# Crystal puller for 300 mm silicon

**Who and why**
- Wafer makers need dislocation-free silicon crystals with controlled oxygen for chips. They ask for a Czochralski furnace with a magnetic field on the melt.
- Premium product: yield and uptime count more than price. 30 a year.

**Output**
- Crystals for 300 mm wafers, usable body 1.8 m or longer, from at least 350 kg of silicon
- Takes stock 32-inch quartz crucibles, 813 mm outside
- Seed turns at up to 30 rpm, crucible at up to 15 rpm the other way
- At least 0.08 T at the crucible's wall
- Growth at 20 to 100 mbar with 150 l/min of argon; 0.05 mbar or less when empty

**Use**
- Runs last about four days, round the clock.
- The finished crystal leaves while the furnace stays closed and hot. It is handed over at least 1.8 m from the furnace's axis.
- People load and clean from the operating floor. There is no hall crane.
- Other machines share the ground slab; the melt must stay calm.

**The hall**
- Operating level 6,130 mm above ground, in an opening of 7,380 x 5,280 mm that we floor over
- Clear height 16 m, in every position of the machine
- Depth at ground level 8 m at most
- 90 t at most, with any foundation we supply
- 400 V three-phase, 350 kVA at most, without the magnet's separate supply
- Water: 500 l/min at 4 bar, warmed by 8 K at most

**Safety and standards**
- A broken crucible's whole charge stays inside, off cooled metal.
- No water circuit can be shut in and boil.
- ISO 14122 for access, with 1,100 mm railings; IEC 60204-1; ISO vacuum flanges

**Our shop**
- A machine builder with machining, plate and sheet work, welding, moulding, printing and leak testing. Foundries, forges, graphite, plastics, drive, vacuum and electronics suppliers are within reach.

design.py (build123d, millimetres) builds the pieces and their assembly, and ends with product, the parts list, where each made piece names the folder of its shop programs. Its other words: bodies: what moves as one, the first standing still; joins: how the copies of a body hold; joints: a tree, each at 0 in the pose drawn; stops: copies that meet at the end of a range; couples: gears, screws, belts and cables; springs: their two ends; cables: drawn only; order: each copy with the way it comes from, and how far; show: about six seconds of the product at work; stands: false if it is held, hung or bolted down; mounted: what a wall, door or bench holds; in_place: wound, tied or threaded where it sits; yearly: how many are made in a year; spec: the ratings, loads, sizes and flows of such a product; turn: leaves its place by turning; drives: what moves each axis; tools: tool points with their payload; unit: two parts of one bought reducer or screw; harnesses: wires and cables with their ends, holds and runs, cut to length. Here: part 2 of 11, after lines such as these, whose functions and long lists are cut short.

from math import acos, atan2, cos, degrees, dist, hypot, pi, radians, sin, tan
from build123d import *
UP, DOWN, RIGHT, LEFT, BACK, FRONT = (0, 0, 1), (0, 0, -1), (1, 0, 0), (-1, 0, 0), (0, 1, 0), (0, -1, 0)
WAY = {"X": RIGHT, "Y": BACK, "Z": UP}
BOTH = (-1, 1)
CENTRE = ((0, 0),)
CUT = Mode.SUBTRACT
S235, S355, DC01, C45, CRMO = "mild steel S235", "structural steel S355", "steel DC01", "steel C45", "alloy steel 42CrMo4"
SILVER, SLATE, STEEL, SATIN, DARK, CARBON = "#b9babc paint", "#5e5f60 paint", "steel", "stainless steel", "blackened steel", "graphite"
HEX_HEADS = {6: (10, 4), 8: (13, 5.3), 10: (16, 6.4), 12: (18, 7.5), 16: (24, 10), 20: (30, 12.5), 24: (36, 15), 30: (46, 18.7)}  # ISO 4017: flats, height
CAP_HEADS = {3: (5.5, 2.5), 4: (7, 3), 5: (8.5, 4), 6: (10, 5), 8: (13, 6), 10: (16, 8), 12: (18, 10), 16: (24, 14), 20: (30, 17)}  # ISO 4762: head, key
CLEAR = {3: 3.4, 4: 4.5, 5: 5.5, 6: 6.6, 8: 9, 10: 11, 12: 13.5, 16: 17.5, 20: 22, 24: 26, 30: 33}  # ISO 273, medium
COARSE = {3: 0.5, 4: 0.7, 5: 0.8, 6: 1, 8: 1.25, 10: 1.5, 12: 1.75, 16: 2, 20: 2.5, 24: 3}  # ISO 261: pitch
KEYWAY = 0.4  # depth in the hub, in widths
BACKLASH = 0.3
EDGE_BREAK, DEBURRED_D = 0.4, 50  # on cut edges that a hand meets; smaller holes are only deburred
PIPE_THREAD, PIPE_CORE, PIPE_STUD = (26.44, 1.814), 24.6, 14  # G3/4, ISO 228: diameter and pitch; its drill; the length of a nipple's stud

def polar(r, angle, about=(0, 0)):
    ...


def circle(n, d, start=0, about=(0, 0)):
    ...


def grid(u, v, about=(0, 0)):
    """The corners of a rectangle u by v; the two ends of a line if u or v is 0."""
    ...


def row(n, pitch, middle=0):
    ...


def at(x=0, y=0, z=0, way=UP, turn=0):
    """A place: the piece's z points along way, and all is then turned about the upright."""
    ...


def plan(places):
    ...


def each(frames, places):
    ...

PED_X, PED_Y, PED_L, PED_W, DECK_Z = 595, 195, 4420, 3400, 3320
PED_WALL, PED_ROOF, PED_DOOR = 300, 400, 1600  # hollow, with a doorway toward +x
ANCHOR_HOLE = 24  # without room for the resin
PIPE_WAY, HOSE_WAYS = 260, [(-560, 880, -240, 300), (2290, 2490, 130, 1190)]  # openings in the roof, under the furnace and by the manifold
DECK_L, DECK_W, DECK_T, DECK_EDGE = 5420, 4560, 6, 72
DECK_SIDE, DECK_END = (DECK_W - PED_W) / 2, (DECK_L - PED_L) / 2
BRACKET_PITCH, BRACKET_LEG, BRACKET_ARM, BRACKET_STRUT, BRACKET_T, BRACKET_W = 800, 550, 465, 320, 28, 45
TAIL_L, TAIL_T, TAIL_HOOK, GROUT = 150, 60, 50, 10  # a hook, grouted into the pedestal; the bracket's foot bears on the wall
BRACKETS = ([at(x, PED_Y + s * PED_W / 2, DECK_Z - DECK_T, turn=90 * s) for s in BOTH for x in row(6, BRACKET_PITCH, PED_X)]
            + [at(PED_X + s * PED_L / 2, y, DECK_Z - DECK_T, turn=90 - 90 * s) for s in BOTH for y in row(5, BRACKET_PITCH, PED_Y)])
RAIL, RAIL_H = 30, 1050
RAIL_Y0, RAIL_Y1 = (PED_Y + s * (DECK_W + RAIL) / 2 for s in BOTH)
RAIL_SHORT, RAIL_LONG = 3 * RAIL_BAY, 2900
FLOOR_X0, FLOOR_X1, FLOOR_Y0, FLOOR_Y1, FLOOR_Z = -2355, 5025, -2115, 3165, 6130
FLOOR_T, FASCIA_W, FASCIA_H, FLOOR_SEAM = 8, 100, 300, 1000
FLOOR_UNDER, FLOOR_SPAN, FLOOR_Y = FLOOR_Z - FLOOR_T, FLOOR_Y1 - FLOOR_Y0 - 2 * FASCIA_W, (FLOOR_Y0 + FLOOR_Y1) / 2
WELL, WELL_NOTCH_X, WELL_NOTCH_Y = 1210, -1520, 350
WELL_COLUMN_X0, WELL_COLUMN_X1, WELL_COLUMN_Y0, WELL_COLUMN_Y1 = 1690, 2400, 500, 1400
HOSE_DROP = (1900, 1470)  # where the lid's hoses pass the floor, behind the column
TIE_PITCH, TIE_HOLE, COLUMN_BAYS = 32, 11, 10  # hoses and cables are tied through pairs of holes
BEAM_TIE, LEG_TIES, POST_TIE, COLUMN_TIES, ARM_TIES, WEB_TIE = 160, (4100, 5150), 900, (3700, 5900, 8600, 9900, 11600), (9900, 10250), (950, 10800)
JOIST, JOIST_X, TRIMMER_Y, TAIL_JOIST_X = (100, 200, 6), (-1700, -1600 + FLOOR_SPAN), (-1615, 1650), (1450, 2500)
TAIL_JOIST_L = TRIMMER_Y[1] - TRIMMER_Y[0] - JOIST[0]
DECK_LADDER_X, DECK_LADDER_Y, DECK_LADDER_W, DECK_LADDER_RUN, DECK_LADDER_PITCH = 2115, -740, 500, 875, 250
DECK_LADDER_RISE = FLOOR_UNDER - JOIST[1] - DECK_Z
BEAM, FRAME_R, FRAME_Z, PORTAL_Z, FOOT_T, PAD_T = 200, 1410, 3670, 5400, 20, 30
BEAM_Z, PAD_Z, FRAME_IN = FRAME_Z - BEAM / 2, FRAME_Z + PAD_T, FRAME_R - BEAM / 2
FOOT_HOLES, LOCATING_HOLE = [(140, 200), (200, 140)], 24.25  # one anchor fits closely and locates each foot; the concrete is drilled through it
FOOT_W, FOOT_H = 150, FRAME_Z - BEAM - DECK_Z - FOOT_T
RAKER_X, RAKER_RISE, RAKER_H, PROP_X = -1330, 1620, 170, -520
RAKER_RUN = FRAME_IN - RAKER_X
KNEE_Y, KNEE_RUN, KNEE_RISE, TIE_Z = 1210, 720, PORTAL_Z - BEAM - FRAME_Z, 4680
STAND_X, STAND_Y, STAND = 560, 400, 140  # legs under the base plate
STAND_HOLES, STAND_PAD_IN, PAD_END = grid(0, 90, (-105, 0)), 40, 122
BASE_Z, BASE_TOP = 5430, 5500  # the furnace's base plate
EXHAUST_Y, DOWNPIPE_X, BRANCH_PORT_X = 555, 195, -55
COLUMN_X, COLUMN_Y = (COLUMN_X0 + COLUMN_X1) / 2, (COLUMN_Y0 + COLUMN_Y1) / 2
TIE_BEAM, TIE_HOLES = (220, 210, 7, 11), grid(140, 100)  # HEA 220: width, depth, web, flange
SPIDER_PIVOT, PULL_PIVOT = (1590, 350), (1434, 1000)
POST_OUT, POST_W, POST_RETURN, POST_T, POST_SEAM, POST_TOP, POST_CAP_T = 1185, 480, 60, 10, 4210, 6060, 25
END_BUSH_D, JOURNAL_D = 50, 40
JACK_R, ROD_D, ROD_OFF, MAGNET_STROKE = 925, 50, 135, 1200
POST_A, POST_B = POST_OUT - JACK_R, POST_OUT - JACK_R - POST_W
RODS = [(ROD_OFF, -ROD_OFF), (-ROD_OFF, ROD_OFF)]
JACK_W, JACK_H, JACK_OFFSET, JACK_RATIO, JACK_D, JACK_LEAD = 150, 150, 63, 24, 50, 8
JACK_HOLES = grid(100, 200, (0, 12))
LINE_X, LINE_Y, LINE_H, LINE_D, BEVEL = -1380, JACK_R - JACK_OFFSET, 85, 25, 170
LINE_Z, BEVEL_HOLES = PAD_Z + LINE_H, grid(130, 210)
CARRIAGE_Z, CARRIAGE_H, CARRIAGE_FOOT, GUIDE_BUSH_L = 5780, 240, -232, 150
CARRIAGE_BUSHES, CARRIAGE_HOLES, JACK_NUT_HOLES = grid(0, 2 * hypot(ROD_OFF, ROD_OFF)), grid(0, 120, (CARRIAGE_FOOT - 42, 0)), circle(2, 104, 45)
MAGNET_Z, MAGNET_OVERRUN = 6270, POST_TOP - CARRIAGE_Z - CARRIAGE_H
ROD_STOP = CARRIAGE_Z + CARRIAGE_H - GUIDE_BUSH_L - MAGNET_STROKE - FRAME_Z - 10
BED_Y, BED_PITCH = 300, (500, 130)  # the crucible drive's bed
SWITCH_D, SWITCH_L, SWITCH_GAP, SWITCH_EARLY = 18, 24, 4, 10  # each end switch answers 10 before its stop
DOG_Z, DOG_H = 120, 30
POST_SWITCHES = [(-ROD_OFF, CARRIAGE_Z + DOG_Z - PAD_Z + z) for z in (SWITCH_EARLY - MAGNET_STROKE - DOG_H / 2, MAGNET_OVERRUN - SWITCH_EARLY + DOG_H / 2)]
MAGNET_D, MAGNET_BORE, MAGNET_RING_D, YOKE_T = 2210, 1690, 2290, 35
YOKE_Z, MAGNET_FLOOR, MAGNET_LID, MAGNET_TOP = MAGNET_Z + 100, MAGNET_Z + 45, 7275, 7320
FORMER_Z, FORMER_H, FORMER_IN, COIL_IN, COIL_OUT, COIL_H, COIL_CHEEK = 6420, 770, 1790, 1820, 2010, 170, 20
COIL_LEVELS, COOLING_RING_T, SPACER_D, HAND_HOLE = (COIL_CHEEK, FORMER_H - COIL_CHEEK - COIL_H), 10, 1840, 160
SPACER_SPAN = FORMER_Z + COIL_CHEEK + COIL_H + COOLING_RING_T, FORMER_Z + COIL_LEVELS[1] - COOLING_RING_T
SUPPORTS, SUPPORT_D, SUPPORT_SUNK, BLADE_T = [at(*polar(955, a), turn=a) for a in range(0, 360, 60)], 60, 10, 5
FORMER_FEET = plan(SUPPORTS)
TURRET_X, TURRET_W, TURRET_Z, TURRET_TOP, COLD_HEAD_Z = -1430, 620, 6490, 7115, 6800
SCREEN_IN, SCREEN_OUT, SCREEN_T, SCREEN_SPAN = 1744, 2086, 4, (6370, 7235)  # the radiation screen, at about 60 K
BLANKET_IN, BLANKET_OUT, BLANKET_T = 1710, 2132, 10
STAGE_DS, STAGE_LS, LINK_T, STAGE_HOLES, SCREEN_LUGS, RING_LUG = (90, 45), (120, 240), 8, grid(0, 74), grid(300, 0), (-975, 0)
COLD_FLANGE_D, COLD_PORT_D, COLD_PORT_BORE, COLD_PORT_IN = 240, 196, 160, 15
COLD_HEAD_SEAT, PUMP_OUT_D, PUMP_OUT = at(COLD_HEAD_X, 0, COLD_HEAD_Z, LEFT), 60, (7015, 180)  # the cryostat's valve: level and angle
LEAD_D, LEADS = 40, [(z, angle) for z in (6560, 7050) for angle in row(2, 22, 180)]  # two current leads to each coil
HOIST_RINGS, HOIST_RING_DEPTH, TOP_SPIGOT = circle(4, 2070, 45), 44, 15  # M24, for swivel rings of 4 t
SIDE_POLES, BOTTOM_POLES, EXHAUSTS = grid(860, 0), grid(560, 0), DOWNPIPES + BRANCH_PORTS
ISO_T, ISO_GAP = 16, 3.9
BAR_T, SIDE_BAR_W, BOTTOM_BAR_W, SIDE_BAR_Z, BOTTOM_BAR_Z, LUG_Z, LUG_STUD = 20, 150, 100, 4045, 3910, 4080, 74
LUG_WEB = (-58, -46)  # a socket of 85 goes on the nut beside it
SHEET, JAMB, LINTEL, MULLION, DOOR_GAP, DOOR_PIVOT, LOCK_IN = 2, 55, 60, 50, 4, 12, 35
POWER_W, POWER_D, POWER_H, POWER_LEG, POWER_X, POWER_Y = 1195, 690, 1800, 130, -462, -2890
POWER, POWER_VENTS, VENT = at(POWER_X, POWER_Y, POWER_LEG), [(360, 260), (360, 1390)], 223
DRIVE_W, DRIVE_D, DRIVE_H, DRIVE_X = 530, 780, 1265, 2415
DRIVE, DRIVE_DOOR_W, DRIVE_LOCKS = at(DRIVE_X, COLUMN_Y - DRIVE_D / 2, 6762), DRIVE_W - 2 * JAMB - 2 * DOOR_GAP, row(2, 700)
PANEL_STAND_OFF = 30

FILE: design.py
POWER_PANEL, DRIVE_PANEL = POWER * at(-290, POWER_D - 2 * SHEET - PANEL_STAND_OFF, POWER_H / 2), DRIVE * at(8, DRIVE_D - SHEET - PANEL_STAND_OFF, DRIVE_H / 2)
MAIN_BREAKER, DISTRIBUTOR, SERVO_DRIVE, CONTROLLER = (230, 110, 255, 0), (300, 90, 160, 0), (400, 200, 300, 300), (380, 80, 100, 0)  # width, depth, height, pitch of the ears
AXIS_W, SUPPLY_X = 60, 150
AXIS_XS = row(5, AXIS_W, -50)
POWER_GEAR = {"Main breaker": (MAIN_BREAKER, [(-70, -150)]), "Distributor": (DISTRIBUTOR, [(60, 440)])}
DRIVE_GEAR = {"Servo drive": (SERVO_DRIVE, [(0, 220)]), "Controller": (CONTROLLER, [(0, 490)])}
EAR, EAR_T, PLUG_LENGTHS = 12, 6, {"M12": 40, "M17": 52, "M23": 64, "M40": 90}
BOARD, BOARD_SIZE, BOARD_T, BOARD_HOLES, BOARD_FRAME_T = DRIVE_PANEL * at(-10, 0, -500, FRONT), (220, 90), 1.6, grid(198, 0), 15
BOARD_SOCKET_Y, BOARD_SOCKETS = -28, {"J1": (5, 86), "J2": (8, 54), "J3": (4, 24), "J4": (3, 3), "J5": (2, -14), "J6": (16, -55)}  # poles, x
BOARD_STATUS = ("PERMIT", "STOP_2", "STO", "HEAT", "DOORS_SHUT", "CABINET_SHUT", "0V", "WATER_FLOWS")  # between board and controller
CABLE_WAYS, CABLE_WAY_D = [(y, 6990) for y in row(6, 90, 945)], 76  # from the drive cabinet into the column
COLUMN_OUTLETS, CAP_OUTLET = [(950, 5600), (1250, 7900), (1270, 10600), (1170, 10480)], (1950, 700)  # to tray, lid and arm; to the hoists
DUCT, HOSE_DUCT = (COLUMN_X, 350), (COLUMN_X + 250, 350)  # through the pedestal's wall
CABLE_Z, BRACKET_SUNK, BRACKET_SLOT = 150, 20, 9  # the plant's cables run in brackets that are bonded into slots of the pedestal
POWER_INLETS, WATER_INLETS = [(-360, 560), (-200, 560)], [(-20, 480), (-70, 380)]
INLET_D, INLET_PITCH, MAINS_D, RECTIFIER_FEED_D, DISTRIBUTOR_FEED_D = 100, 2, 75, 56, 29  # the glands' thread, and the three bundles of single cores

# Busbars: width, y, x at the cabinet, level of the jog, x of the upright, x of the electrode
BUS_TOP = {SIDE_BAR_W: SIDE_BAR_Z + SIDE_BAR_W / 2, BOTTOM_BAR_W: 4060}
BUS_END = {SIDE_BAR_W: SIDE_BAR_Z, BOTTOM_BAR_W: BOTTOM_BAR_Z}
BUSES = [(SIDE_BAR_W, -2660, -215, 2420, -45, SIDE_POLES[0][0]), (SIDE_BAR_W, -2660, -10, 2220, SIDE_POLES[1][0], SIDE_POLES[1][0]),
         (BOTTOM_BAR_W, -2470, -320, 2540, -135, BOTTOM_POLES[0][0]), (BOTTOM_BAR_W, -2470, -110, 2345, BOTTOM_POLES[1][0], BOTTOM_POLES[1][0])]
BUS_FOOT, BUS_FOOT_HOLES, BUS_LUG_YS, BUS_BENDS, COMB_X = 1955, row(2, 70, 2015), row(2, 50, LUG_WEB[0] - 59), (-1240, -780), 150

# Exhaust: four ports, two downpipes, a collector inside the pedestal and a trunk to the filter
TRUNK_D, MAIN_D, STUB_D, PIPE_T, TRUNK_R, MAIN_R = 159, 254, 219, 3, 216, 381
TRUNK_X, TRUNK_Y, TRUNK_Z, COLLECTOR_L = 2990, -60, 1000, 1440
TRUNK, CLEAN_OUT = at(DOWNPIPE_X, TRUNK_Y, TRUNK_Z, RIGHT), at(DOWNPIPE_X, COLLECTOR_L / 2 + 12, TRUNK_Z, BACK)  # the collector is brushed out from its end
BRANCH_KNEE_Z, BRANCH_FORK_Z, BRANCH_EARS, DIE_MARKS = 5020, 4700, -22, 0.2  # the bender's marks are polished off
EXHAUST_BRANCH = [*((BRANCH_PORT_X - DOWNPIPE_X, 0, z) for z in (BASE_Z - ISO_GAP - 8, BRANCH_KNEE_Z)), (0, 0, BRANCH_FORK_Z)], 2 * TRUNK_D

# Filter
FILTER_XY, FILTER_D, FILTER_T, FILTER_Z, FILTER_TOP, FILTER_DISH = (2840, -1915), 770, 6, 650, 2880, 200
TUBE_SHEET_Z, CARTRIDGE_D, CARTRIDGES = 1900, 190, circle(4, 420, 45)
FILTER_HEAD = FILTER_D / 2, 16, (135, 145), 11
FILTER = at(*FILTER_XY)
FILTER_NOZZLES = [FILTER * at(z=FILTER_TOP + FILTER_DISH + 100), FILTER * at(z=FILTER_Z - FILTER_DISH - 100, way=DOWN)]
FILTER_VENT, FILTER_TAP = (at(*polar(FILTER_D / 2 + reach, -32, FILTER_XY), z, RIGHT, -32) for reach, z in ((95, 2835), (9, 2230)))  # the tap is blind, for a thermometer
TAP_SEAT = 40
NOZZLE_D, NOZZLE_L = 60, 112
NOZZLE_THREAD, NOZZLE_STUD = (56, 2), 16
PULSE = (2500, 47)  # the valve whose pulse of argon cleans the cartridges: level and angle
BURN_OFF = (1620, 28)  # the valve that lets air in under the tube sheet, in steps of 10 mbar, until the dust has burnt off: level and angle
MANWAY_D, MANWAY_Z, MANWAY_R, CARTRIDGE_NECK = 508, 1150, 440, (100, 2)  # dust and cartridges come out here
MANWAY = FILTER * at(MANWAY_R, 0, MANWAY_Z, RIGHT)

# Pumps and their header; in the header's frame the pumps stand on y, and +x points to the throttle valve
PUMP_L, PUMP_W, PUMP_Z, PUMP_TOP, PUMP_INLET = 1845, 665, 190, 1265, 1400
PUMP_FLOOR = PUMP_Z + 5
HEADER_XY, HEADER_TURN, PUMP_REACH, PUMP_FACE = (2450, -3005), 32, 840, PUMP_TOP + 24
HEADER_Z, PUMP_INLETS = PUMP_FACE + ISO_GAP + 12 + MAIN_R, circle(2, 2 * PUMP_REACH, HEADER_TURN + 90, HEADER_XY)
HEADER, PUMPS = at(*HEADER_XY, HEADER_Z, turn=HEADER_TURN), [at(x - PUMP_INLET, y) for x, y in PUMP_INLETS]
PUMP_DIALS = [(95, 160, 1100), (62, 928, 1094), (62, 928, 1001), (150, 1440, 908), (56, 1057, 235)]  # diameter, x, z
PUMP_DOORS, PUMP_DOOR, PUMP_SEAM = grid(760, 0, (1045, 755)), (700, 910), 10
PUMP_LATCHES, PUMP_END_SCREWS = [place for x, _ in PUMP_DOORS for place in grid(410, 0, (x, 1170))], [(-250, 330), (-250, 1040), (250, 1020), (250, 1130)]
PUMP_EXHAUST, PUMP_WATER = (1650, 400), grid(150, 0, (950, 300))  # on the back; the hall's duct takes the exhaust
BLANK_X, BRANCH_Y, THROTTLE_X, THROTTLE_T, FORELINE_X = -262, -170, 400, 70, 1080
BRANCH_L, PIPE_BELLOWS_L, MAIN_VALVE_L = THROTTLE_X - THROTTLE_T / 2 + 8, FORELINE_X - TRUNK_R - THROTTLE_X - THROTTLE_T / 2 - ISO_GAP - 8, 330
TRUNK_PIPE_L = TRUNK_X - TRUNK_R - DOWNPIPE_X - BRANCH_L - 2 * PIPE_BELLOWS_L
BLANK, THROTTLE = HEADER * at(BLANK_X, 0, 0, LEFT), HEADER * at(THROTTLE_X, BRANCH_Y, 0, RIGHT)
CLAWS = [at(z=ISO_GAP / 2, turn=a) for a in range(30, 360, 60)]
CLAW_GROOVE = 285, 275  # ISO 1609
THROTTLE_DRIVE, THROTTLE_HOLES, THROTTLE_DISC_HOLES = HEADER * at(THROTTLE_X, BRANCH_Y, 0, FRONT), grid(0, 76), grid(0, 70)
FORELINE_XY, FORELINE_Z = tuple((HEADER * at(FORELINE_X, BRANCH_Y)).position)[:2], HEADER_Z + 2 * TRUNK_R
FORELINE_ANGLE = degrees(atan2(FORELINE_XY[1] - FILTER_XY[1], FORELINE_XY[0] - FILTER_XY[0]))
BYPASS_D, BYPASS = 76, [Vector(2735, -2260, 2230), Vector(3310, -3050, 2060), (HEADER * at(0, -318)).position]
BYPASS_START, BYPASS_END = (Plane(end, z_dir=BYPASS[1] - end).location for end in BYPASS[::2])
BYPASS_PIPE = [(BYPASS_START * at(z=330)).position, BYPASS[1], (BYPASS_END * at(z=100)).position], 2 * BYPASS_D
VENT_PIPE = [(0, 0, -115), (0, 0, -222), (-250, 100, -222)], 80
PIPE_STAND, PIPE_STAND_SPAN, PIPE_STAND_TOP, PIPE_STAND_POST = at(*HEADER_XY, turn=HEADER_TURN + 22), 800, HEADER_Z - 250, 140
THROTTLE_MOTOR = "stepper motor 24 V 40 W with planetary reducer, encoder, O-ring flange, vacuum shaft seal and valve shaft"
MAIN_VALVE = "three-piece vacuum butterfly valve DN150 with FKM seat and weld ends, air opens and spring shuts, 24 V pilot"
PUMP = "dry screw vacuum pump with Roots booster, 1800 m3/h, 400 V 15 kW, inlet ISO-K250, non-return valve in the exhaust"

# Water manifold on the deck
MANIFOLD, MANIFOLD_SPAN, MANIFOLD_H, MANIFOLD_POST, MANIFOLD_D, MANIFOLD_LEVELS = at(2900, 662.5, DECK_Z), 1125, 1250, 60, 88.9, (880, 1110)
MANIFOLD_HEADERS, MANIFOLD_OUTLETS = [MANIFOLD * at(z=z) for z in MANIFOLD_LEVELS], row(8, 125)
MANIFOLD_FEET = [MANIFOLD * at(0, y, turn=135) for y in row(2, MANIFOLD_SPAN)]
SAFETY_VALVE, BLOW_OFF_L, BLOW_OFF_RUN = (62, 135), MANIFOLD_LEVELS[0] - 100, 240  # on each valve: beside and along it; the fall and the run of its pipe

# Regulators for argon and air on the column's back, where the hall's lines are plugged in
REGULATORS, GAS_PORT = grid(160, 0, (1190, 4750)), (62, 16, 28)  # the mouths: along, to each side, above the foot
GAS_WAYS = [(y, z + 260) for y, z in REGULATORS]


# ---- Features. Each works on the open BuildPart. Across X the sketch has (y, z), across Y (x, z), across Z (x, y).


def across(axis, level):
    return {"X": Plane.YZ.offset(level), "Y": Plane.XZ.offset(-level), "Z": Plane.XY.offset(level)}[axis]


def outline(points, plane=Plane.XY, r=0):
    """A closed sketch; a third number at a corner is its radius."""
    with BuildSketch(plane) as sketch:
        with BuildLine():
            Polyline(*[point[:2] for point in points], close=True)
        make_face()
        for u, v, *own in points:
            if radius := (own[0] if own else r):
                fillet(sketch.vertices().sort_by_distance((u, v, 0))[0], radius)
    return sketch.sketch


def prism(points, lo, hi, axis="Z", r=0, mode=Mode.ADD):
    extrude(outline(points, across(axis, lo), r), hi - lo, dir=WAY[axis], mode=mode)


def block(x0, x1, y0, y1, z0, z1, r=0, mode=Mode.ADD):
    prism([(x0, y0), (x1, y0), (x1, y1), (x0, y1)], z0, z1, r=r, mode=mode)


def slab(u, v, lo, hi, places=CENTRE, axis="Z", r=0, mode=Mode.ADD):
    with BuildSketch(across(axis, lo)) as sketch:
        with Locations(*places):
            RectangleRounded(u, v, r) if r else Rectangle(u, v)
    extrude(sketch.sketch, hi - lo, dir=WAY[axis], mode=mode)


def boss(d, lo, hi, places=CENTRE, axis="Z", mode=Mode.ADD):
    with BuildSketch(across(axis, lo)) as sketch:
        with Locations(*places):
            Circle(d / 2)
    extrude(sketch.sketch, hi - lo, dir=WAY[axis], mode=mode)


def holes(d, lo, hi, places=CENTRE, axis="Z"):
    boss(d, lo, hi, places, axis, CUT)


def ring(outer, inner, lo, hi, places=CENTRE, axis="Z", mode=Mode.ADD):
    with BuildSketch(across(axis, lo)) as sketch:
        with Locations(*places):
            Circle(outer / 2)
            Circle(inner / 2, mode=CUT)
    extrude(sketch.sketch, hi - lo, dir=WAY[axis], mode=mode)


def hexagon(flats, lo, hi, places=CENTRE, axis="Z", mode=Mode.ADD):
    with BuildSketch(across(axis, lo)) as sketch:
        with Locations(*places):
            RegularPolygon(flats / 2, 6, major_radius=False)
    extrude(sketch.sketch, hi - lo, dir=WAY[axis], mode=mode)


def radial(d, r0, r1, z, angle, mode=Mode.ADD):
    """A round boss or hole that points away from the z axis."""
    with BuildSketch(Plane((*polar(r0, angle), z), x_dir=UP, z_dir=(*polar(1, angle), 0))) as sketch:
        Circle(d / 2)
    extrude(sketch.sketch, r1 - r0, mode=mode)


def turned(profile, mode=Mode.ADD):
    revolve(outline(profile, Plane.XZ), Axis.Z, mode=mode)


def box_tube(u, v, wall, lo, hi, axis="Z"):
    """A hollow section with its drawn corners."""
    with BuildSketch(across(axis, lo)) as sketch:
        RectangleRounded(u, v, 1.5 * wall)
        RectangleRounded(u - 2 * wall, v - 2 * wall, wall / 2, mode=CUT)
    extrude(sketch.sketch, hi - lo, dir=WAY[axis])


def brace(u, v, wall, run, rise, foot, head):
    """A hollow section along z that will lean by run over rise. Each end is mitred to sit "level" or "plumb"."""
    length, lean = hypot(run, rise), atan2(run, rise)
    faces = {"level": (-sin(lean), 0, cos(lean)), "plumb": (cos(lean), 0, sin(lean))}
    box_tube(u, v, wall, -3 * u, length + 3 * u)
    split(bisect_by=Plane((0, 0, 0), z_dir=faces[foot]), keep=Keep.TOP)
    split(bisect_by=Plane((0, 0, length), z_dir=faces[head]), keep=Keep.BOTTOM)


def leaning(x, y, z, run, rise, turn=0):
    return at(x, y, z, turn=turn) * Rot(0, degrees(atan2(run, rise)), 0)


def bent_tube(d, wall, points, r):
    with BuildLine() as path:
        FilletPolyline(*points, radius=r)
    with BuildSketch(Plane(points[0], z_dir=Vector(points[1]) - Vector(points[0]))) as sketch:
        Circle(d / 2)
        if wall:
            Circle(d / 2 - wall, mode=CUT)
    sweep(sketch.sketch, path.wire())


def folded(points, t, lo, hi, axis, r=None):
    """Sheet of thickness t, folded with inside radius r; the points lie in the middle of the sheet."""
    r, sides = r or t, ([], [])
    ways = [(Vector(b) - Vector(a)).normalized() for a, b in zip(points, points[1:])]
    for point, before, after in zip(points, [ways[0], *ways], [*ways, ways[-1]]):
        mitre, bend = Vector(UP).cross(before + after) * (t / 2 / (1 + before.dot(after))), before.cross(after).Z
        for side, corners in zip(BOTH, sides):
            corners.append((point[0] + side * mitre.X, point[1] + side * mitre.Y, 0 if abs(bend) < 1e-9 else r + t * (side * bend < 0)))
    prism(sides[0] + sides[1][::-1], lo, hi, axis)


def plate_sides(plate):
    """The two broad sides of a plate: its largest faces, and all that runs on from them over a bend."""
    *rest, first, second = plate.faces().sort_by(SortBy.AREA)
    sides = [first, second]
    for side in sides:
        edges = set(side.edges().filter_by(GeomType.LINE))
        onward = [face for face in rest if any(face.normal_at(edge @ 0.5).dot(side.normal_at(edge @ 0.5)) > 0.999 for edge in edges & set(face.edges()))]
        sides += onward
        rest = [face for face in rest if face not in onward]
    return sides


def break_edges(plate):
    """Chamfers the cut edges on both sides of a flat or folded plate."""
    edges = [edge for side in plate_sides(plate) for edge in side.edges()]
    chamfer([edge for edge in edges if sum(map(edge.is_same, edges)) == 1 and not (edge.is_closed and edge.length < pi * DEBURRED_D)], EDGE_BREAK)


def gland(bore, cord):
    """Outside, inside and depth of an O-ring's groove: it squeezes the cord by 22%."""
    return bore + 2.7 * cord, bore + 0.1 * cord, 0.78 * cord


def seal_groove(bore, cord, face, way=1, places=CENTRE):
    """The groove of an O-ring in a face that looks up (1) or down (-1)."""
    outer, inner, depth = gland(bore, cord)
    ring(outer, inner, *sorted((face, face - way * depth)), places, mode=CUT)


def dovetail(bore, cord, face, way=1):
    """The section of a groove that keeps its O-ring when the face lies open."""
    r, floor = (bore + cord) / 2, face - way * gland(bore, cord)[2]
    return [(r - 0.4 * cord, face), (r + 0.4 * cord, face), (r + 0.8 * cord, floor, 0.8), (r - 0.8 * cord, floor, 0.8)]


def in_groove(cord, face, way=1):
    """The level of an O-ring's middle."""
    return face - way * 0.39 * cord


def tie_row(bays, middle=0):
    return row(bays + 1, TIE_PITCH, middle)


def poppet(bore, mouth, way=UP):
    """The bridge and the stem across the mouth of a coupling. In a valveless nipple they are fixed, and only push open the valve of the hose's socket."""
    with Locations(at(*mouth, way) * at(z=-3)):
        Box(bore + 1, 2, 6)
        Cylinder(bore / 6, 6)


def key(d, width, lo, hi):
    """The parallel key on a shaft along z, toward +x."""
    block(0, d / 2 + 0.35 * width, -width / 2, width / 2, lo, hi)


def keyed_bore(d, width, lo, hi):
    holes(d, lo, hi)
    block(0, d / 2 + KEYWAY * width, -width / 2, width / 2, lo, hi, mode=CUT)


def spur_teeth(module, teeth, lo, hi, first=0):
    """Involute teeth at 20 degrees, the first of them at that angle."""
    pitch = module * teeth / 2
    base, tip, root = pitch * cos(radians(20)), pitch + module, pitch - 1.25 * module
    involute = lambda r: degrees(tan(acos(base / r)) - acos(base / r))
    half = lambda r: 90 / teeth - degrees(BACKLASH / 4 / pitch) + involute(pitch) - involute(max(r, base))
    start = max(base, root)
    foot = half(start) + degrees(0.12 * module / root) * (root < base)
    with BuildSketch(Plane.XY.offset(lo)) as sketch:
        with BuildLine():
            for middle in (first + 360 * k / teeth for k in range(teeth)):
                for side in BOTH:
                    Spline(*[polar(r, middle + side * half(r)) for r in (start + (tip - start) * f for f in (0, 0.1, 0.3, 0.6, 1))])
                    if root < base:
                        Line(polar(root, middle + side * foot), polar(base, middle + side * half(base)))
                ThreePointArc(polar(tip, middle - half(tip)), polar(tip, middle), polar(tip, middle + half(tip)))
                ThreePointArc(polar(root, middle + foot), polar(root, middle + 180 / teeth), polar(root, middle + 360 / teeth - foot))
        make_face()
    extrude(sketch.sketch, hi - lo, dir=UP)


# ---- Standard parts. Screws on what turns are set with thread lock, or staked where they are in vacuum


def cap_screw(d, length):
    with BuildPart() as p:
        boss(CAP_HEADS[d][0], 0, d)
        boss(d, -length, 0)
        hexagon(CAP_HEADS[d][1], 0.45 * d, d, mode=CUT)
    return p.part


def dowel(d, length):
    with BuildPart() as p:
        boss(d, 0, length)
        chamfer(p.edges().filter_by(GeomType.CIRCLE), d / 10)
    return p.part


def o_ring(bore, cord):
    with BuildPart() as p:
        Torus((bore + cord) / 2, cord / 2)
    return p.part


def bush(outer, inner, length):
    """Its ends have a lead-in for pressing."""
    with BuildPart() as p:
        turned([(inner / 2, 0), (outer / 2 - 0.5, 0), (outer / 2, 1.2), (outer / 2, length - 1.2), (outer / 2 - 0.5, length), (inner / 2, length)])
    return p.part


# ---- Words for the assembly and the product


def placed(name, piece):
    return [place * piece for place in PLACES[name]]


def numbered(*names):
    return [copy for name in names for copy in ([f"{name}-{k + 1}" for k in range(len(PLACES[name]))] if name in PLACES else [name])]


def every(*names):
    """All copies of these pieces, or of a piece in these uses; the name of a copy stands for itself."""
    return [COPIES.get(copy, copy) for copy in numbered(*names)]


def made(folder, material, finish, **more):
    return {"folder": folder, "material": material, "finish": finish, **more}


def bought(name, finish, kg, *threads, material=S235, **more):
    return {"bought": name, "finish": finish, "material": material, "grams": round(1000 * kg), **({"threads": sum(threads, [])} if threads else {}), **more}


def standard(name, material=None):
    return {"bought": name, **({"material": material, "finish": SATIN} if material else {})}


def seal(name):
    return {"bought": name, "material": "rubber FKM", "finish": "black rubber"}


def tapped(d, mouth, end, places=CENTRE, axis="Z", pitch=None, male=False):
    pitch = pitch or COARSE[d]
    point = lambda u, v, w: {"X": [w, u, v], "Y": [u, w, v], "Z": [u, v, w]}[axis]
    return [{"male": male, "d": d, "pitch": pitch, "from": point(u, v, mouth), "to": point(u, v, end)} for u, v in places]


def pipe_thread(mouth, end, male=False):
    return tapped(PIPE_THREAD[0], mouth, end, pitch=PIPE_THREAD[1], male=male)


def joined(kind, a, b, *pairs):
    """Joins between the numbered copies of two pieces; without numbers, the copies are shared out evenly, in turn."""
    na, nb = len(PLACES[a]), len(PLACES[b])
    pairs = pairs or [(k * na // max(na, nb) + 1, k * nb // max(na, nb) + 1) for k in range(max(na, nb))]
    return [[*every(f"{a}-{i}", f"{b}-{j}"), kind] for i, j in pairs]


def put(way, travel, *names):
    """A step for each name: all its copies come from that way. A tuple of names is one bought unit."""
    return [{"put": every(*name) if isinstance(name, tuple) else every(name), "from": list(way), "travel": travel} for name in names]


def place_of(copy):
    piece, _, number = copy.rpartition("-")
    return PLACES[piece][int(number) - 1]


def own(copy, way):
    """A way in a copy's own frame, as the product sees it."""
    return [round(v, 6) for v in (place_of(copy) * Pos(way)).position - place_of(copy).position]


def fit(travel, *names, way=UP):
    """A step for each copy, from a way in its own frame: a screw comes along its axis. A tuple of names is one bought unit."""
    return [{"put": list(copies), "from": own(copies[0], way), "travel": travel}
            for name in names for copies in zip(*map(every, name if isinstance(name, tuple) else (name,)))]


def lead(moves, *names):
    """A step for each copy, by several moves in its own frame, counted from its place outward."""
    return [{"put": [copy], "path": [own(copy, move) for move in moves]} for copy in every(*names)]


def slip(travel, reach, about, *names):
    """A step for each screw that is brought in sideways, toward the upright through about, and then goes along its axis."""
    return [{"put": [copy], "path": [own(copy, (0, 0, travel)), [*polar(reach, degrees(atan2(y - about[1], x - about[0]))), 0]]}
            for copy in every(*names) for x, y in plan([place_of(copy)])]


def group(name, way, travel, *steps, last=None):
    """What is built aside, and then comes in as one; its last move may come from another side."""
    route = {"path": [list(last), [travel * v for v in way]]} if last else {"from": list(way), "travel": travel}
    return [{"group": name, "steps": sum(steps, [])}, {"put": [f"@{name}"], **route}]


def deck_section(name, plate, first, last):
    """A deck plate is welded to its brackets on the ground, and is lowered into the pedestal's pockets."""
    return group(f"{name} deck", UP, 600, put(UP, 100, *(f"Deck bracket-{k}" for k in range(first, last + 1)), plate))

def joint(name, kind, on, moves, place, axis=UP, **more):
    return {"name": name, "type": kind, "on": on, "moves": moves, "at": list(place), "axis": list(axis), **more}


# ---- Pedestal, deck and operating floor


def bracket_tail(top, r, room=0):
    """The corners of a deck bracket's tail, from its top round to the pedestal's wall."""
    return [(-TAIL_L - room, top), (-TAIL_L - room, -2 * TAIL_T - room), (TAIL_HOOK - TAIL_L, -2 * TAIL_T - room), (TAIL_HOOK - TAIL_L, -TAIL_T, r), (0, -TAIL_T, r)]


def make_pedestal():
    pocket = [*bracket_tail(DECK_T, 10, GROUT), (0, -2 * TAIL_T), (10, -2 * TAIL_T), (10, DECK_T)]
    with BuildPart() as p:
        slab(PED_L, PED_W, 0, DECK_Z)
        slab(PED_L - 2 * PED_WALL, PED_W - 2 * PED_WALL, 0, DECK_Z - PED_ROOF, mode=CUT)
        slab(2 * PED_WALL + 20, PED_DOOR, 0, DECK_Z - PED_ROOF - 200, [(PED_L / 2, -PED_Y)], mode=CUT)
        holes(PIPE_WAY, 0, DECK_Z, grid(0, 2 * EXHAUST_Y, (DOWNPIPE_X - PED_X, -PED_Y)))
        holes(120, 0, DECK_Z, [(COLUMN_X - PED_X, COLUMN_Y - PED_Y)])
        for d, (x, z) in ((120, DUCT), (200, HOSE_DUCT)):
            holes(d, -PED_W / 2, 0, [(x - PED_X, z)], "Y")
        for x0, x1, y0, y1 in HOSE_WAYS:
            block(x0 - PED_X, x1 - PED_X, y0 - PED_Y, y1 - PED_Y, 0, DECK_Z, 50, CUT)
        for place in each([at(-PED_X, -PED_Y)], BRACKETS):
            extrude(outline(pocket, Plane(place * Plane.XZ.location)), BRACKET_W / 2 + GROUT, both=True, mode=CUT)  # the grout is left out
        with Locations(*each([at(-PED_X, -PED_Y)], PLACES["Bonded anchor"])):
            Cylinder(ANCHOR_HOLE / 2, 205, align=(Align.CENTER, Align.CENTER, Align.MAX), mode=CUT)
        with Locations(*each([at(-PED_X, -PED_Y)], PLACES["Pedestal bracket"])), Locations(*((x, 0, 55) for x in row(2, 200, -(BRACKET_SLOT - 6) / 2))):
            Box(BRACKET_SLOT, BRACKET_SUNK, 112, align=(Align.CENTER, Align.MAX, Align.CENTER), mode=CUT)  # each leg lies on one side of its slot
    return p.part


def make_deck_bracket():
    knee, t, side = BRACKET_STRUT + 68, BRACKET_T, BRACKET_W / 2
    with BuildPart() as p:
        prism([*bracket_tail(0, 6), (0, -BRACKET_LEG), (t, -BRACKET_LEG, 6), (t, t - knee, 20), (knee - t, -t, 20),
               (BRACKET_ARM, -t, 6), (BRACKET_ARM, 0)], -side, side, "Y")
        prism([(t, -t), (t, -BRACKET_STRUT), (BRACKET_STRUT, -t)], -side, side, "Y", 12, CUT)
    return p.part


def make_bonded_anchor():
    """A threaded rod M24 with its nut."""
    with BuildPart() as p:
        boss(24, -200, 28)
        hexagon(HEX_HEADS[24][0], 0, 21.5)
    return p.part


def make_deck_side_plate():
    return deck_plate(DECK_L, DECK_SIDE, DECK_END)


def make_deck_end_plate():
    return deck_plate(DECK_W, DECK_END, DECK_SIDE)


def deck_plate(length, width, mitre):
    """Its outer edge is folded down, and its corners are mitred as far as the fold."""
    m, end = DECK_T / 2, length / 2 - 15 * mitre / width
    with BuildPart() as p:
        folded([(-width, -m), (-m, -m), (-m, -DECK_EDGE)], DECK_T, -end, end, "Y", 8)
        for s in BOTH:
            split(bisect_by=Plane((0, s * length / 2, 0), z_dir=(-mitre, s * width, 0)), keep=Keep.BOTTOM)
        break_edges(p.part)
    return p.part


def make_deck_post():
    with BuildPart() as p:
        box_tube(RAIL, RAIL, 2.5, -DECK_EDGE, RAIL_H)
    return p.part


def deck_rail(length):
    with BuildPart() as p:
        box_tube(RAIL, RAIL, 2.5, -length / 2, length / 2, "X")
    return p.part


def make_deck_short_rail():
    return deck_rail(RAIL_SHORT)


def make_deck_long_rail():
    return deck_rail(RAIL_LONG + RAIL)


def make_deck_end_rail():
    return deck_rail(RAIL_Y1 - RAIL_Y0 + RAIL)


def make_floor_side_beam():
    return fascia(FLOOR_X1 - FLOOR_X0)


def make_floor_end_beam():
    return fascia(FLOOR_Y1 - FLOOR_Y0)


def fascia(length):
    """An edge beam of the floor, mitred at both corners."""
    with BuildPart() as p:
        box_tube(FASCIA_W, FASCIA_H, 5, -length / 2, length / 2, "X")
        for s in BOTH:
            split(bisect_by=Plane((s * (length - FASCIA_W) / 2, 0, 0), z_dir=(s, 1, 0)), keep=Keep.BOTTOM)
    return p.part


def make_floor_joist():
    with BuildPart() as p:
        box_tube(*JOIST, -FLOOR_SPAN / 2, FLOOR_SPAN / 2, "Y")
    return p.part

def make_floor_tail_joist():
    """Carries the floor plates on each side of the column."""
    with BuildPart() as p:
        box_tube(*JOIST, -TAIL_JOIST_L / 2, TAIL_JOIST_L / 2, "Y")
    return p.part


def floor_plate(y0, y1):
    with BuildPart() as p:
        block(FLOOR_X0, FLOOR_X1, y0, y1, 0, FLOOR_T)
        slab(2 * WELL, 2 * WELL, 0, FLOOR_T, r=30, mode=CUT)
        block(WELL_NOTCH_X, 0, -WELL_NOTCH_Y, WELL_NOTCH_Y, 0, FLOOR_T, 30, CUT)
        block(WELL_COLUMN_X0, WELL_COLUMN_X1, WELL_COLUMN_Y0, WELL_COLUMN_Y1, 0, FLOOR_T, 10, CUT)
        holes(90, 0, FLOOR_T, [SPIDER_PIVOT])
        slab(240, 90, 0, FLOOR_T, [HOSE_DROP], r=20, mode=CUT)
        break_edges(p.part)
    return p.part


def make_floor_front_plate():
    return floor_plate(FLOOR_Y0, FLOOR_SEAM)


def make_floor_back_plate():
    return floor_plate(FLOOR_SEAM, FLOOR_Y1)


def make_sloping_rail():
    with BuildPart() as p:
        brace(60, 30, 2.5, DECK_LADDER_RUN, DECK_LADDER_RISE, "level", "level")
    return p.part


def make_deck_ladder_rung():
    with BuildPart() as p:
        box_tube(30, 30, 2.5, 15 - DECK_LADDER_W / 2, DECK_LADDER_W / 2 - 15, "Y")
    return p.part


# ---- Base frame


def make_foot_plate():
    with BuildPart() as p:
        block(-110, 240, -110, 240, 0, FOOT_T, 10)
        holes(CLEAR[24], 0, FOOT_T, FOOT_HOLES[:1])
        holes(LOCATING_HOLE, 0, FOOT_T, FOOT_HOLES[1:])
    return p.part


def make_frame_foot():
    """The frame's corner block, on a narrower foot."""
    with BuildPart() as p:
        slab(FOOT_W, FOOT_W, 0, FOOT_H)
        slab(BEAM, BEAM, FOOT_H, FOOT_H + BEAM)
    return p.part


def make_frame_beam():
    """All ten are drilled alike, for a cable tie and for the busbars' comb."""
    with BuildPart() as p:
        box_tube(BEAM, BEAM, 10, -FRAME_IN, FRAME_IN, "Y")
        holes(TIE_HOLE, 0, BEAM, [(0, y) for y in tie_row(1, BEAM_TIE)])
        holes(10, 0, BEAM, grid(0, 710, (40, COMB_X)))
    return p.part


def make_portal_post():
    with BuildPart() as p:
        box_tube(BEAM, BEAM, 10, 0, PORTAL_Z - DECK_Z - FOOT_T)
    return p.part


def make_frame_tube_cap():
    with BuildPart() as p:
        slab(BEAM - 6, BEAM - 6, 0, 6, r=12)
    return p.part


def make_frame_raker():
    with BuildPart() as p:
        brace(RAKER_H, RAKER_H, 8, RAKER_RUN, RAKER_RISE, "level", "plumb")
    return p.part


def make_raker_prop():
    height = ((PROP_X - RAKER_X) * RAKER_RISE - RAKER_H / 2 * hypot(RAKER_RUN, RAKER_RISE)) / RAKER_RUN
    with BuildPart() as p:
        box_tube(120, 120, 6, 0, height + 60)
        split(bisect_by=Plane((0, 0, height), z_dir=(-RAKER_RISE, 0, RAKER_RUN)), keep=Keep.BOTTOM)
    return p.part


def make_portal_brace():
    with BuildPart() as p:
        brace(150, 150, 8, KNEE_RUN, KNEE_RISE, "level", "level")
    return p.part

def make_portal_tie():
    length = FRAME_IN - KNEE_Y + ((TIE_Z - FRAME_Z) * KNEE_RUN - 75 * hypot(KNEE_RUN, KNEE_RISE)) / KNEE_RISE
    with BuildPart() as p:
        box_tube(120, 200, 6, 0, length + 100, "X")
        split(bisect_by=Plane((length, 0, 0), z_dir=(KNEE_RISE, 0, -KNEE_RUN)), keep=Keep.BOTTOM)
    return p.part


def make_cable_tray():
    with BuildPart() as p:
        folded([(-80, 110), (-80, 2), (80, 2), (80, 110)], 4, -1080, 1080, "Y")
        holes(TIE_HOLE, -90, 0, [(y, z) for y in row(3, 600) for z in tie_row(1, 70)], "X")
    return p.part


def make_column_tie():
    width, depth, web, flange = TIE_BEAM
    with BuildPart() as p:
        slab(flange, width, -90, 90, grid(depth - flange, 0, (-depth / 2, 0)))
        slab(depth, web, -90, 90, [(-depth / 2, 0)])
        holes(CLEAR[16], -flange, 0, TIE_HOLES, "X")
    return p.part


def make_stand_leg():
    with BuildPart() as p:
        box_tube(STAND, STAND, 10, 0, BASE_Z - PAD_T - FRAME_Z)
        holes(TIE_HOLE, -STAND, STAND, [(x, z - FRAME_Z) for x in tie_row(1) for z in LEG_TIES], "Y")
    return p.part


def make_frame_pad():
    """Has the holes for a gearbox, for one side of the crucible's bed, and for the base plate."""
    with BuildPart() as p:
        block(-95, 95, PAD_END - 280, PAD_END, 0, PAD_T, 10)
        holes(12, 0, PAD_T, BEVEL_HOLES)
        holes(16, 0, PAD_T, grid(BED_PITCH[1], 0, (0, PAD_END - BED_PITCH[0] / 2)))
        holes(CLEAR[16], 0, PAD_T, [(y, x + STAND_PAD_IN) for x, y in STAND_HOLES])
    return p.part


# ---- Magnet lift


def make_jack_pad():
    """Has sockets for the rods of a left and of a right post."""
    with BuildPart() as p:
        slab(2 * POST_A + 30, 2 * POST_A + 30, 0, PAD_T, r=20)
        holes(16, 0, PAD_T, JACK_HOLES)
        holes(ROD_D, 9.5, PAD_T, grid(2 * ROD_OFF, 2 * ROD_OFF))  # the rod's collar bears, and its end stands clear
    return p.part


def make_lift_post():
    a, b, seam = POST_A - POST_T / 2, POST_B + POST_T / 2, POST_SEAM - PAD_Z
    with BuildPart() as p:
        folded([(POST_A - POST_RETURN, b), (a, b), (a, a), (b, a), (b, POST_A - POST_RETURN)], POST_T, 0, POST_TOP - PAD_Z, "Z", 15)
        for axis in "XY":
            holes(80, POST_A - POST_T, POST_A, [(-JACK_OFFSET, LINE_H)], axis)
            slab(POST_W - 110, 10, POST_A - POST_T, POST_A, [((POST_A + POST_B) / 2, seam)], axis, 4, CUT)
            slab(60, 24, POST_A - POST_T, POST_A, [(u, seam + 1350) for u in row(3, 100, (POST_A + POST_B) / 2)], axis, 11, CUT)
        holes(SWITCH_D, POST_A - POST_T, POST_A, POST_SWITCHES, "X")
    return p.part


def make_lift_post_cap():
    with BuildPart() as p:
        prism([(POST_A, POST_B), (POST_A, POST_A), (POST_B, POST_A), (POST_B, 130), (130, POST_B)], 0, POST_CAP_T, r=25)
        holes(CLEAR[16], 0, POST_CAP_T, RODS)
        holes(END_BUSH_D, 0, POST_CAP_T)
    return p.part


def make_screw_end_bush():
    """One is also the valve shaft's second bearing, 200 under that in the actuator's head: the shutter's 225 N m put 1.1 kN on each,
    1.1 MPa here. There it runs in PFPE vacuum grease
    """
    return bush(END_BUSH_D + 0.04, JOURNAL_D + 0.1, POST_CAP_T)


def make_magnet_guide_rod():
    length = POST_TOP - FRAME_Z - 10
    with BuildPart() as p:
        boss(ROD_D, 0, length)
        chamfer(p.edges().filter_by(GeomType.CIRCLE), 2)
        holes(16, length - 40, length)
        boss(ROD_D + 10, PAD_T - 10, ROD_STOP)
    return p.part


def make_cap_screw_m16x50():
    return cap_screw(16, 50)


def make_jack_case():
    with BuildPart() as p:
        slab(JACK_W, 240, 0, 24, [(0, 12)], r=12)
        slab(JACK_W, 165, 20, JACK_H, [(0, 12)], r=12)
        boss(90, JACK_H, JACK_H + 25)
        holes(104, LINE_H - 18.05, LINE_H + 18.05)
        holes(JACK_D + 0.1, 25, JACK_H + 25)
        holes(LINE_D + 0.1, -JACK_W, JACK_W, [(JACK_OFFSET, LINE_H)], "X")
        holes(31, -40.05, 40.05, [(JACK_OFFSET, LINE_H)], "X")
        holes(CLEAR[16], 0, 24, JACK_HOLES)
    return p.part


def make_jack_worm():
    with BuildPart() as p:
        boss(LINE_D, -115, 115, axis="X")
        boss(30, -40, 40, axis="X")
    return p.part


def make_jack_screw():
    with BuildPart() as p:
        boss(JACK_D, 30, POST_TOP - PAD_Z - 3)
        boss(95, LINE_H - 18, LINE_H + 18)
        boss(JOURNAL_D, 30, POST_TOP - PAD_Z + POST_CAP_T)
    return p.part


def make_jack_nut():
    """The carriage stands on its flange; the screws only keep it from turning, against 80 N m."""
    with BuildPart() as p:
        boss(128, -20, 0)
        boss(75, 0, 80)
        holes(JACK_D + 0.1, -20, 80)
        holes(CLEAR[10], -20, 0, JACK_NUT_HOLES)
    return p.part


def make_cap_screw_m10x35():
    return cap_screw(10, 35)


def make_magnet_carriage():
    """Runs on two rods. The jack's nut carries it, and its ribbed foot carries the magnet: the foot's outer edge bears, and bolts hold the inner one."""
    top, foot = MAGNET_Z - CARRIAGE_Z, [(CARRIAGE_FOOT, 0)]
    with BuildPart() as p:
        boss(100, 0, CARRIAGE_H, CARRIAGE_BUSHES)
        slab(36, 2 * CARRIAGE_BUSHES[1][1], 0, CARRIAGE_H)
        boss(136, 0, CARRIAGE_H)
        block(CARRIAGE_FOOT, 0, -120, 120, 0, 36)
        slab(-CARRIAGE_FOOT, 30, 0, CARRIAGE_H, grid(0, 210, (CARRIAGE_FOOT / 2, 0)))
        slab(130, 240, 0, top, foot, r=8)
        for x0, x1 in ((-70, -15), (15, 70)):
            slab(66, top - 66, CARRIAGE_FOOT + x0, CARRIAGE_FOOT + x1, grid(112, 0, (0, top / 2 + 8)), "X", 10, CUT)
        with Locations(at(*CARRIAGE_BUSHES[0], DOG_Z, turn=-45)):  # the dog that passes the end switches
            Box(POST_A - SWITCH_L - SWITCH_GAP - ROD_OFF, 30, DOG_H, align=(Align.MIN, Align.CENTER, Align.CENTER))
        holes(62, 0, CARRIAGE_H, CARRIAGE_BUSHES)
        holes(76, 0, CARRIAGE_H)
        holes(10, 0, 28, JACK_NUT_HOLES)
        holes(CLEAR[16], top - 30, top, CARRIAGE_HOLES)
    return p.part


def make_magnet_guide_bush():
    return bush(62.06, ROD_D + 0.25, GUIDE_BUSH_L)


def make_end_switch():
    """Inductive, M18x1, with an M12 plug."""
    with BuildPart() as p:
        boss(SWITCH_D, -SWITCH_L, 0)
        hexagon(24, 0, 16)
        boss(12, 16, 30)
    return p.part


def bevel_case():
    """A cube with its foot, and the room for the wheels."""
    slab(BEVEL, 250, 0, 16, r=10)
    slab(BEVEL, BEVEL, 16, 2 * LINE_H, r=12)
    holes(CLEAR[12], 0, 16, BEVEL_HOLES)
    boss(120, -BEVEL / 2 - 10, BEVEL / 2 + 10, [(0, LINE_H)], "Y")
    holes(LINE_D + 0.1, -BEVEL, BEVEL, [(0, LINE_H)], "Y")
    holes(62, -30.05, 30.05, [(0, LINE_H)], "Y")


def make_corner_gearbox_case():
    with BuildPart() as p:
        bevel_case()
        boss(120, BEVEL / 2, BEVEL / 2 + 10, [(0, LINE_H)], "X")
        holes(LINE_D + 0.1, 0, BEVEL, [(0, LINE_H)], "X")
        holes(64, 0, 50, [(0, LINE_H)], "X")
        holes(42, 64.95, 75.05, [(0, LINE_H)], "X")
    return p.part


def make_corner_gearbox_input():
    with BuildPart() as p:
        boss(LINE_D, -BEVEL / 2 - 10, 140, axis="Y")
        boss(40, -30, -25, axis="Y")
        revolve(outline([(0, 13), (13, 13), (30, 30), (0, 30)]), Axis.Y)
    return p.part


def make_corner_gearbox_output():
    with BuildPart() as p:
        boss(LINE_D, 30, 140, axis="X")
        revolve(outline([(13.2, 0), (13.2, 13), (30.2, 30), (30.2, 0)]), Axis.X)
        boss(40, 65, 75, axis="X")
    return p.part


def make_magnet_motor_case():
    with BuildPart() as p:
        bevel_case()
        turned([(0, 170), (60, 170), (60, 300), (125, 300), (125, 320), (115, 320), (115, 620), (130, 620), (130, 840, 50), (0, 840)])
        for angle in range(0, 180, 15):
            with Locations(at(z=475, turn=angle)):
                Box(262, 6, 270)
        block(-60, 60, -190, -100, 400, 560, 8)
    return p.part


def make_magnet_motor_shaft():
    with BuildPart() as p:
        boss(LINE_D, -140, 140, axis="Y")
        boss(60, -30, 30, axis="Y")
    return p.part


def line_shaft(length):
    """A bought torque tube with a split clamping hub at each end."""
    with BuildPart() as p:
        boss(40, 0, length)
        for z in (0, length - 70):
            boss(60, z, z + 70)
        for z in (0, length - 36):
            holes(LINE_D, z, z + 36)
    return p.part


def make_cross_line_shaft():
    return line_shaft(LINE_Y - 210)


def make_short_line_shaft():
    return line_shaft(-LINE_X - JACK_R - 185)


def make_long_line_shaft():
    return line_shaft(2 * JACK_R - 160)


def make_cap_screw_m12x40():
    return cap_screw(12, 40)


# ---- Magnet


def make_magnet_base_ring():
    rim, floor = YOKE_Z - MAGNET_Z, MAGNET_FLOOR - MAGNET_Z
    with BuildPart() as p:
        turned([(MAGNET_BORE / 2, 0), (MAGNET_RING_D / 2, 0, 8), (MAGNET_RING_D / 2, rim - 30), (MAGNET_D / 2 + 10, rim), (MAGNET_D / 2 - YOKE_T, rim),
                (MAGNET_D / 2 - YOKE_T, floor), (MAGNET_BORE / 2, floor)])
        holes(16, 0, 36, plan(PLACES["Magnet bolt"]))
        holes(SUPPORT_D + 0.1, floor - SUPPORT_SUNK, floor, FORMER_FEET)
    return p.part


def make_magnet_yoke():
    return barrel(MAGNET_D, YOKE_T, (YOKE_Z, MAGNET_LID), [(COLD_PORT_D, COLD_HEAD_Z, 180), (PUMP_OUT_D, *PUMP_OUT), *((LEAD_D, *lead) for lead in LEADS)])


def make_magnet_bore_tube():
    with BuildPart() as p:
        ring(MAGNET_BORE + 16, MAGNET_BORE, 0, MAGNET_LID - MAGNET_FLOOR)
    return p.part


def make_magnet_top_ring():
    """Its spigot enters the yoke, and gives depth to the four blind threads by which the magnet is craned."""
    top = MAGNET_TOP - MAGNET_LID
    with BuildPart() as p:
        ring(MAGNET_D, MAGNET_BORE, 0, top)
        chamfer(p.edges().group_by(Axis.Z)[-1], 8)
        ring(MAGNET_D - 2 * YOKE_T - 2, COIL_OUT - 10, -TOP_SPIGOT, 0)
        holes(24, top - HOIST_RING_DEPTH, top, HOIST_RINGS)
    return p.part


def make_cold_mass_support():
    """A blade that gives 3 toward the axis as the coils cool, and is stiff across it. Its collar carries the screen, which takes up its heat."""
    top, seat = FORMER_Z - MAGNET_FLOOR + 2 * SUPPORT_SUNK, SCREEN_SPAN[0] - SCREEN_T - MAGNET_FLOOR + SUPPORT_SUNK
    with BuildPart() as p:
        boss(SUPPORT_D, 0, top)
        boss(SUPPORT_D + 20, seat - 6, seat)
        for lo, hi in ((SUPPORT_SUNK + 2, seat - 6), (seat, top - SUPPORT_SUNK - 2)):
            slab(SUPPORT_D, 2 * SUPPORT_D, lo, hi, grid(SUPPORT_D + BLADE_T, 0), mode=CUT)
    return p.part


def make_coil_former():
    """One half. The two coils push each other against the outer cheeks. The cold head's stages are screwed to their links through the hand hole."""
    with BuildPart() as p:
        ring(COIL_IN, FORMER_IN, 0, FORMER_H / 2)
        ring(COIL_OUT + 20, FORMER_IN, 0, COIL_CHEEK)
        holes(SUPPORT_D + 0.1, 0, SUPPORT_SUNK, FORMER_FEET)
        radial(HAND_HOLE, FORMER_IN / 2 - 10, COIL_IN / 2, FORMER_H / 2, 180, CUT)
    return p.part


def make_magnet_coil():
    with BuildPart() as p:
        ring(COIL_OUT, COIL_IN + 0.1, 0, COIL_H)  # niobium-titanium in a copper matrix
    return p.part


def make_coil_cooling_ring():
    """The coil's inner cheek, which leads its heat to the link."""
    with BuildPart() as p:
        ring(COIL_OUT, COIL_IN + 2, 0, COOLING_RING_T)
        holes(6, 0, COOLING_RING_T, [RING_LUG])
    return p.part


def make_coil_spacer():
    """Carries the upper coil, and keeps both against the former's cheeks."""
    return barrel(SPACER_D, 8, SPACER_SPAN, [(HAND_HOLE, COLD_HEAD_Z, 180)])


def make_inner_radiation_screen():
    return barrel(SCREEN_IN + 2 * SCREEN_T, SCREEN_T, SCREEN_SPAN)


def make_outer_radiation_screen():
    lugs = [(CLEAR[6], COLD_HEAD_Z + z, 180) for z, _ in SCREEN_LUGS]
    anchors = [(CLEAR[6], screw.position.Z, angle) for screw, (_, angle) in zip(PLACES["Lead anchor screw"], LEADS)]
    return barrel(SCREEN_OUT, SCREEN_T, SCREEN_SPAN, [(STAGE_DS[0] + 10, COLD_HEAD_Z, 180), *lugs, *anchors, *((20, *lead) for lead in LEADS)])


def make_screen_end_ring():
    """Below, it lies greased on the supports' collars, and its slots let it shrink; above, the room is pumped through them."""
    with BuildPart() as p:
        ring(SCREEN_OUT + 12, SCREEN_IN - 12, 0, SCREEN_T)
        with BuildSketch() as slots:
            with Locations(*SUPPORTS):
                SlotOverall(SUPPORT_D + 10, SUPPORT_D + 0.6)
        extrude(slots.sketch, SCREEN_T, mode=CUT)
    return p.part


def make_superinsulation():
    """Is wrapped and taped round the screen as that is built up, and lets 1.2 W a square metre through."""
    foot, top = SCREEN_SPAN[0] - SCREEN_T, SCREEN_SPAN[1] + SCREEN_T
    screws = [(10, COLD_HEAD_Z + z, 180) for z, _ in SCREEN_LUGS]
    with BuildPart() as p:
        add(barrel(BLANKET_OUT, BLANKET_T, (foot, top), [(STAGE_DS[0] + 4, COLD_HEAD_Z, 180), *screws, *((30, *lead) for lead in LEADS)]))
        ring(BLANKET_IN + 2 * BLANKET_T, BLANKET_IN, 0, top - foot)
        for level in (-BLANKET_T, top - foot):
            ring(BLANKET_OUT, BLANKET_IN, level, level + BLANKET_T)
        holes(SUPPORT_D + 24, -BLANKET_T, 0, FORMER_FEET)
    return p.part
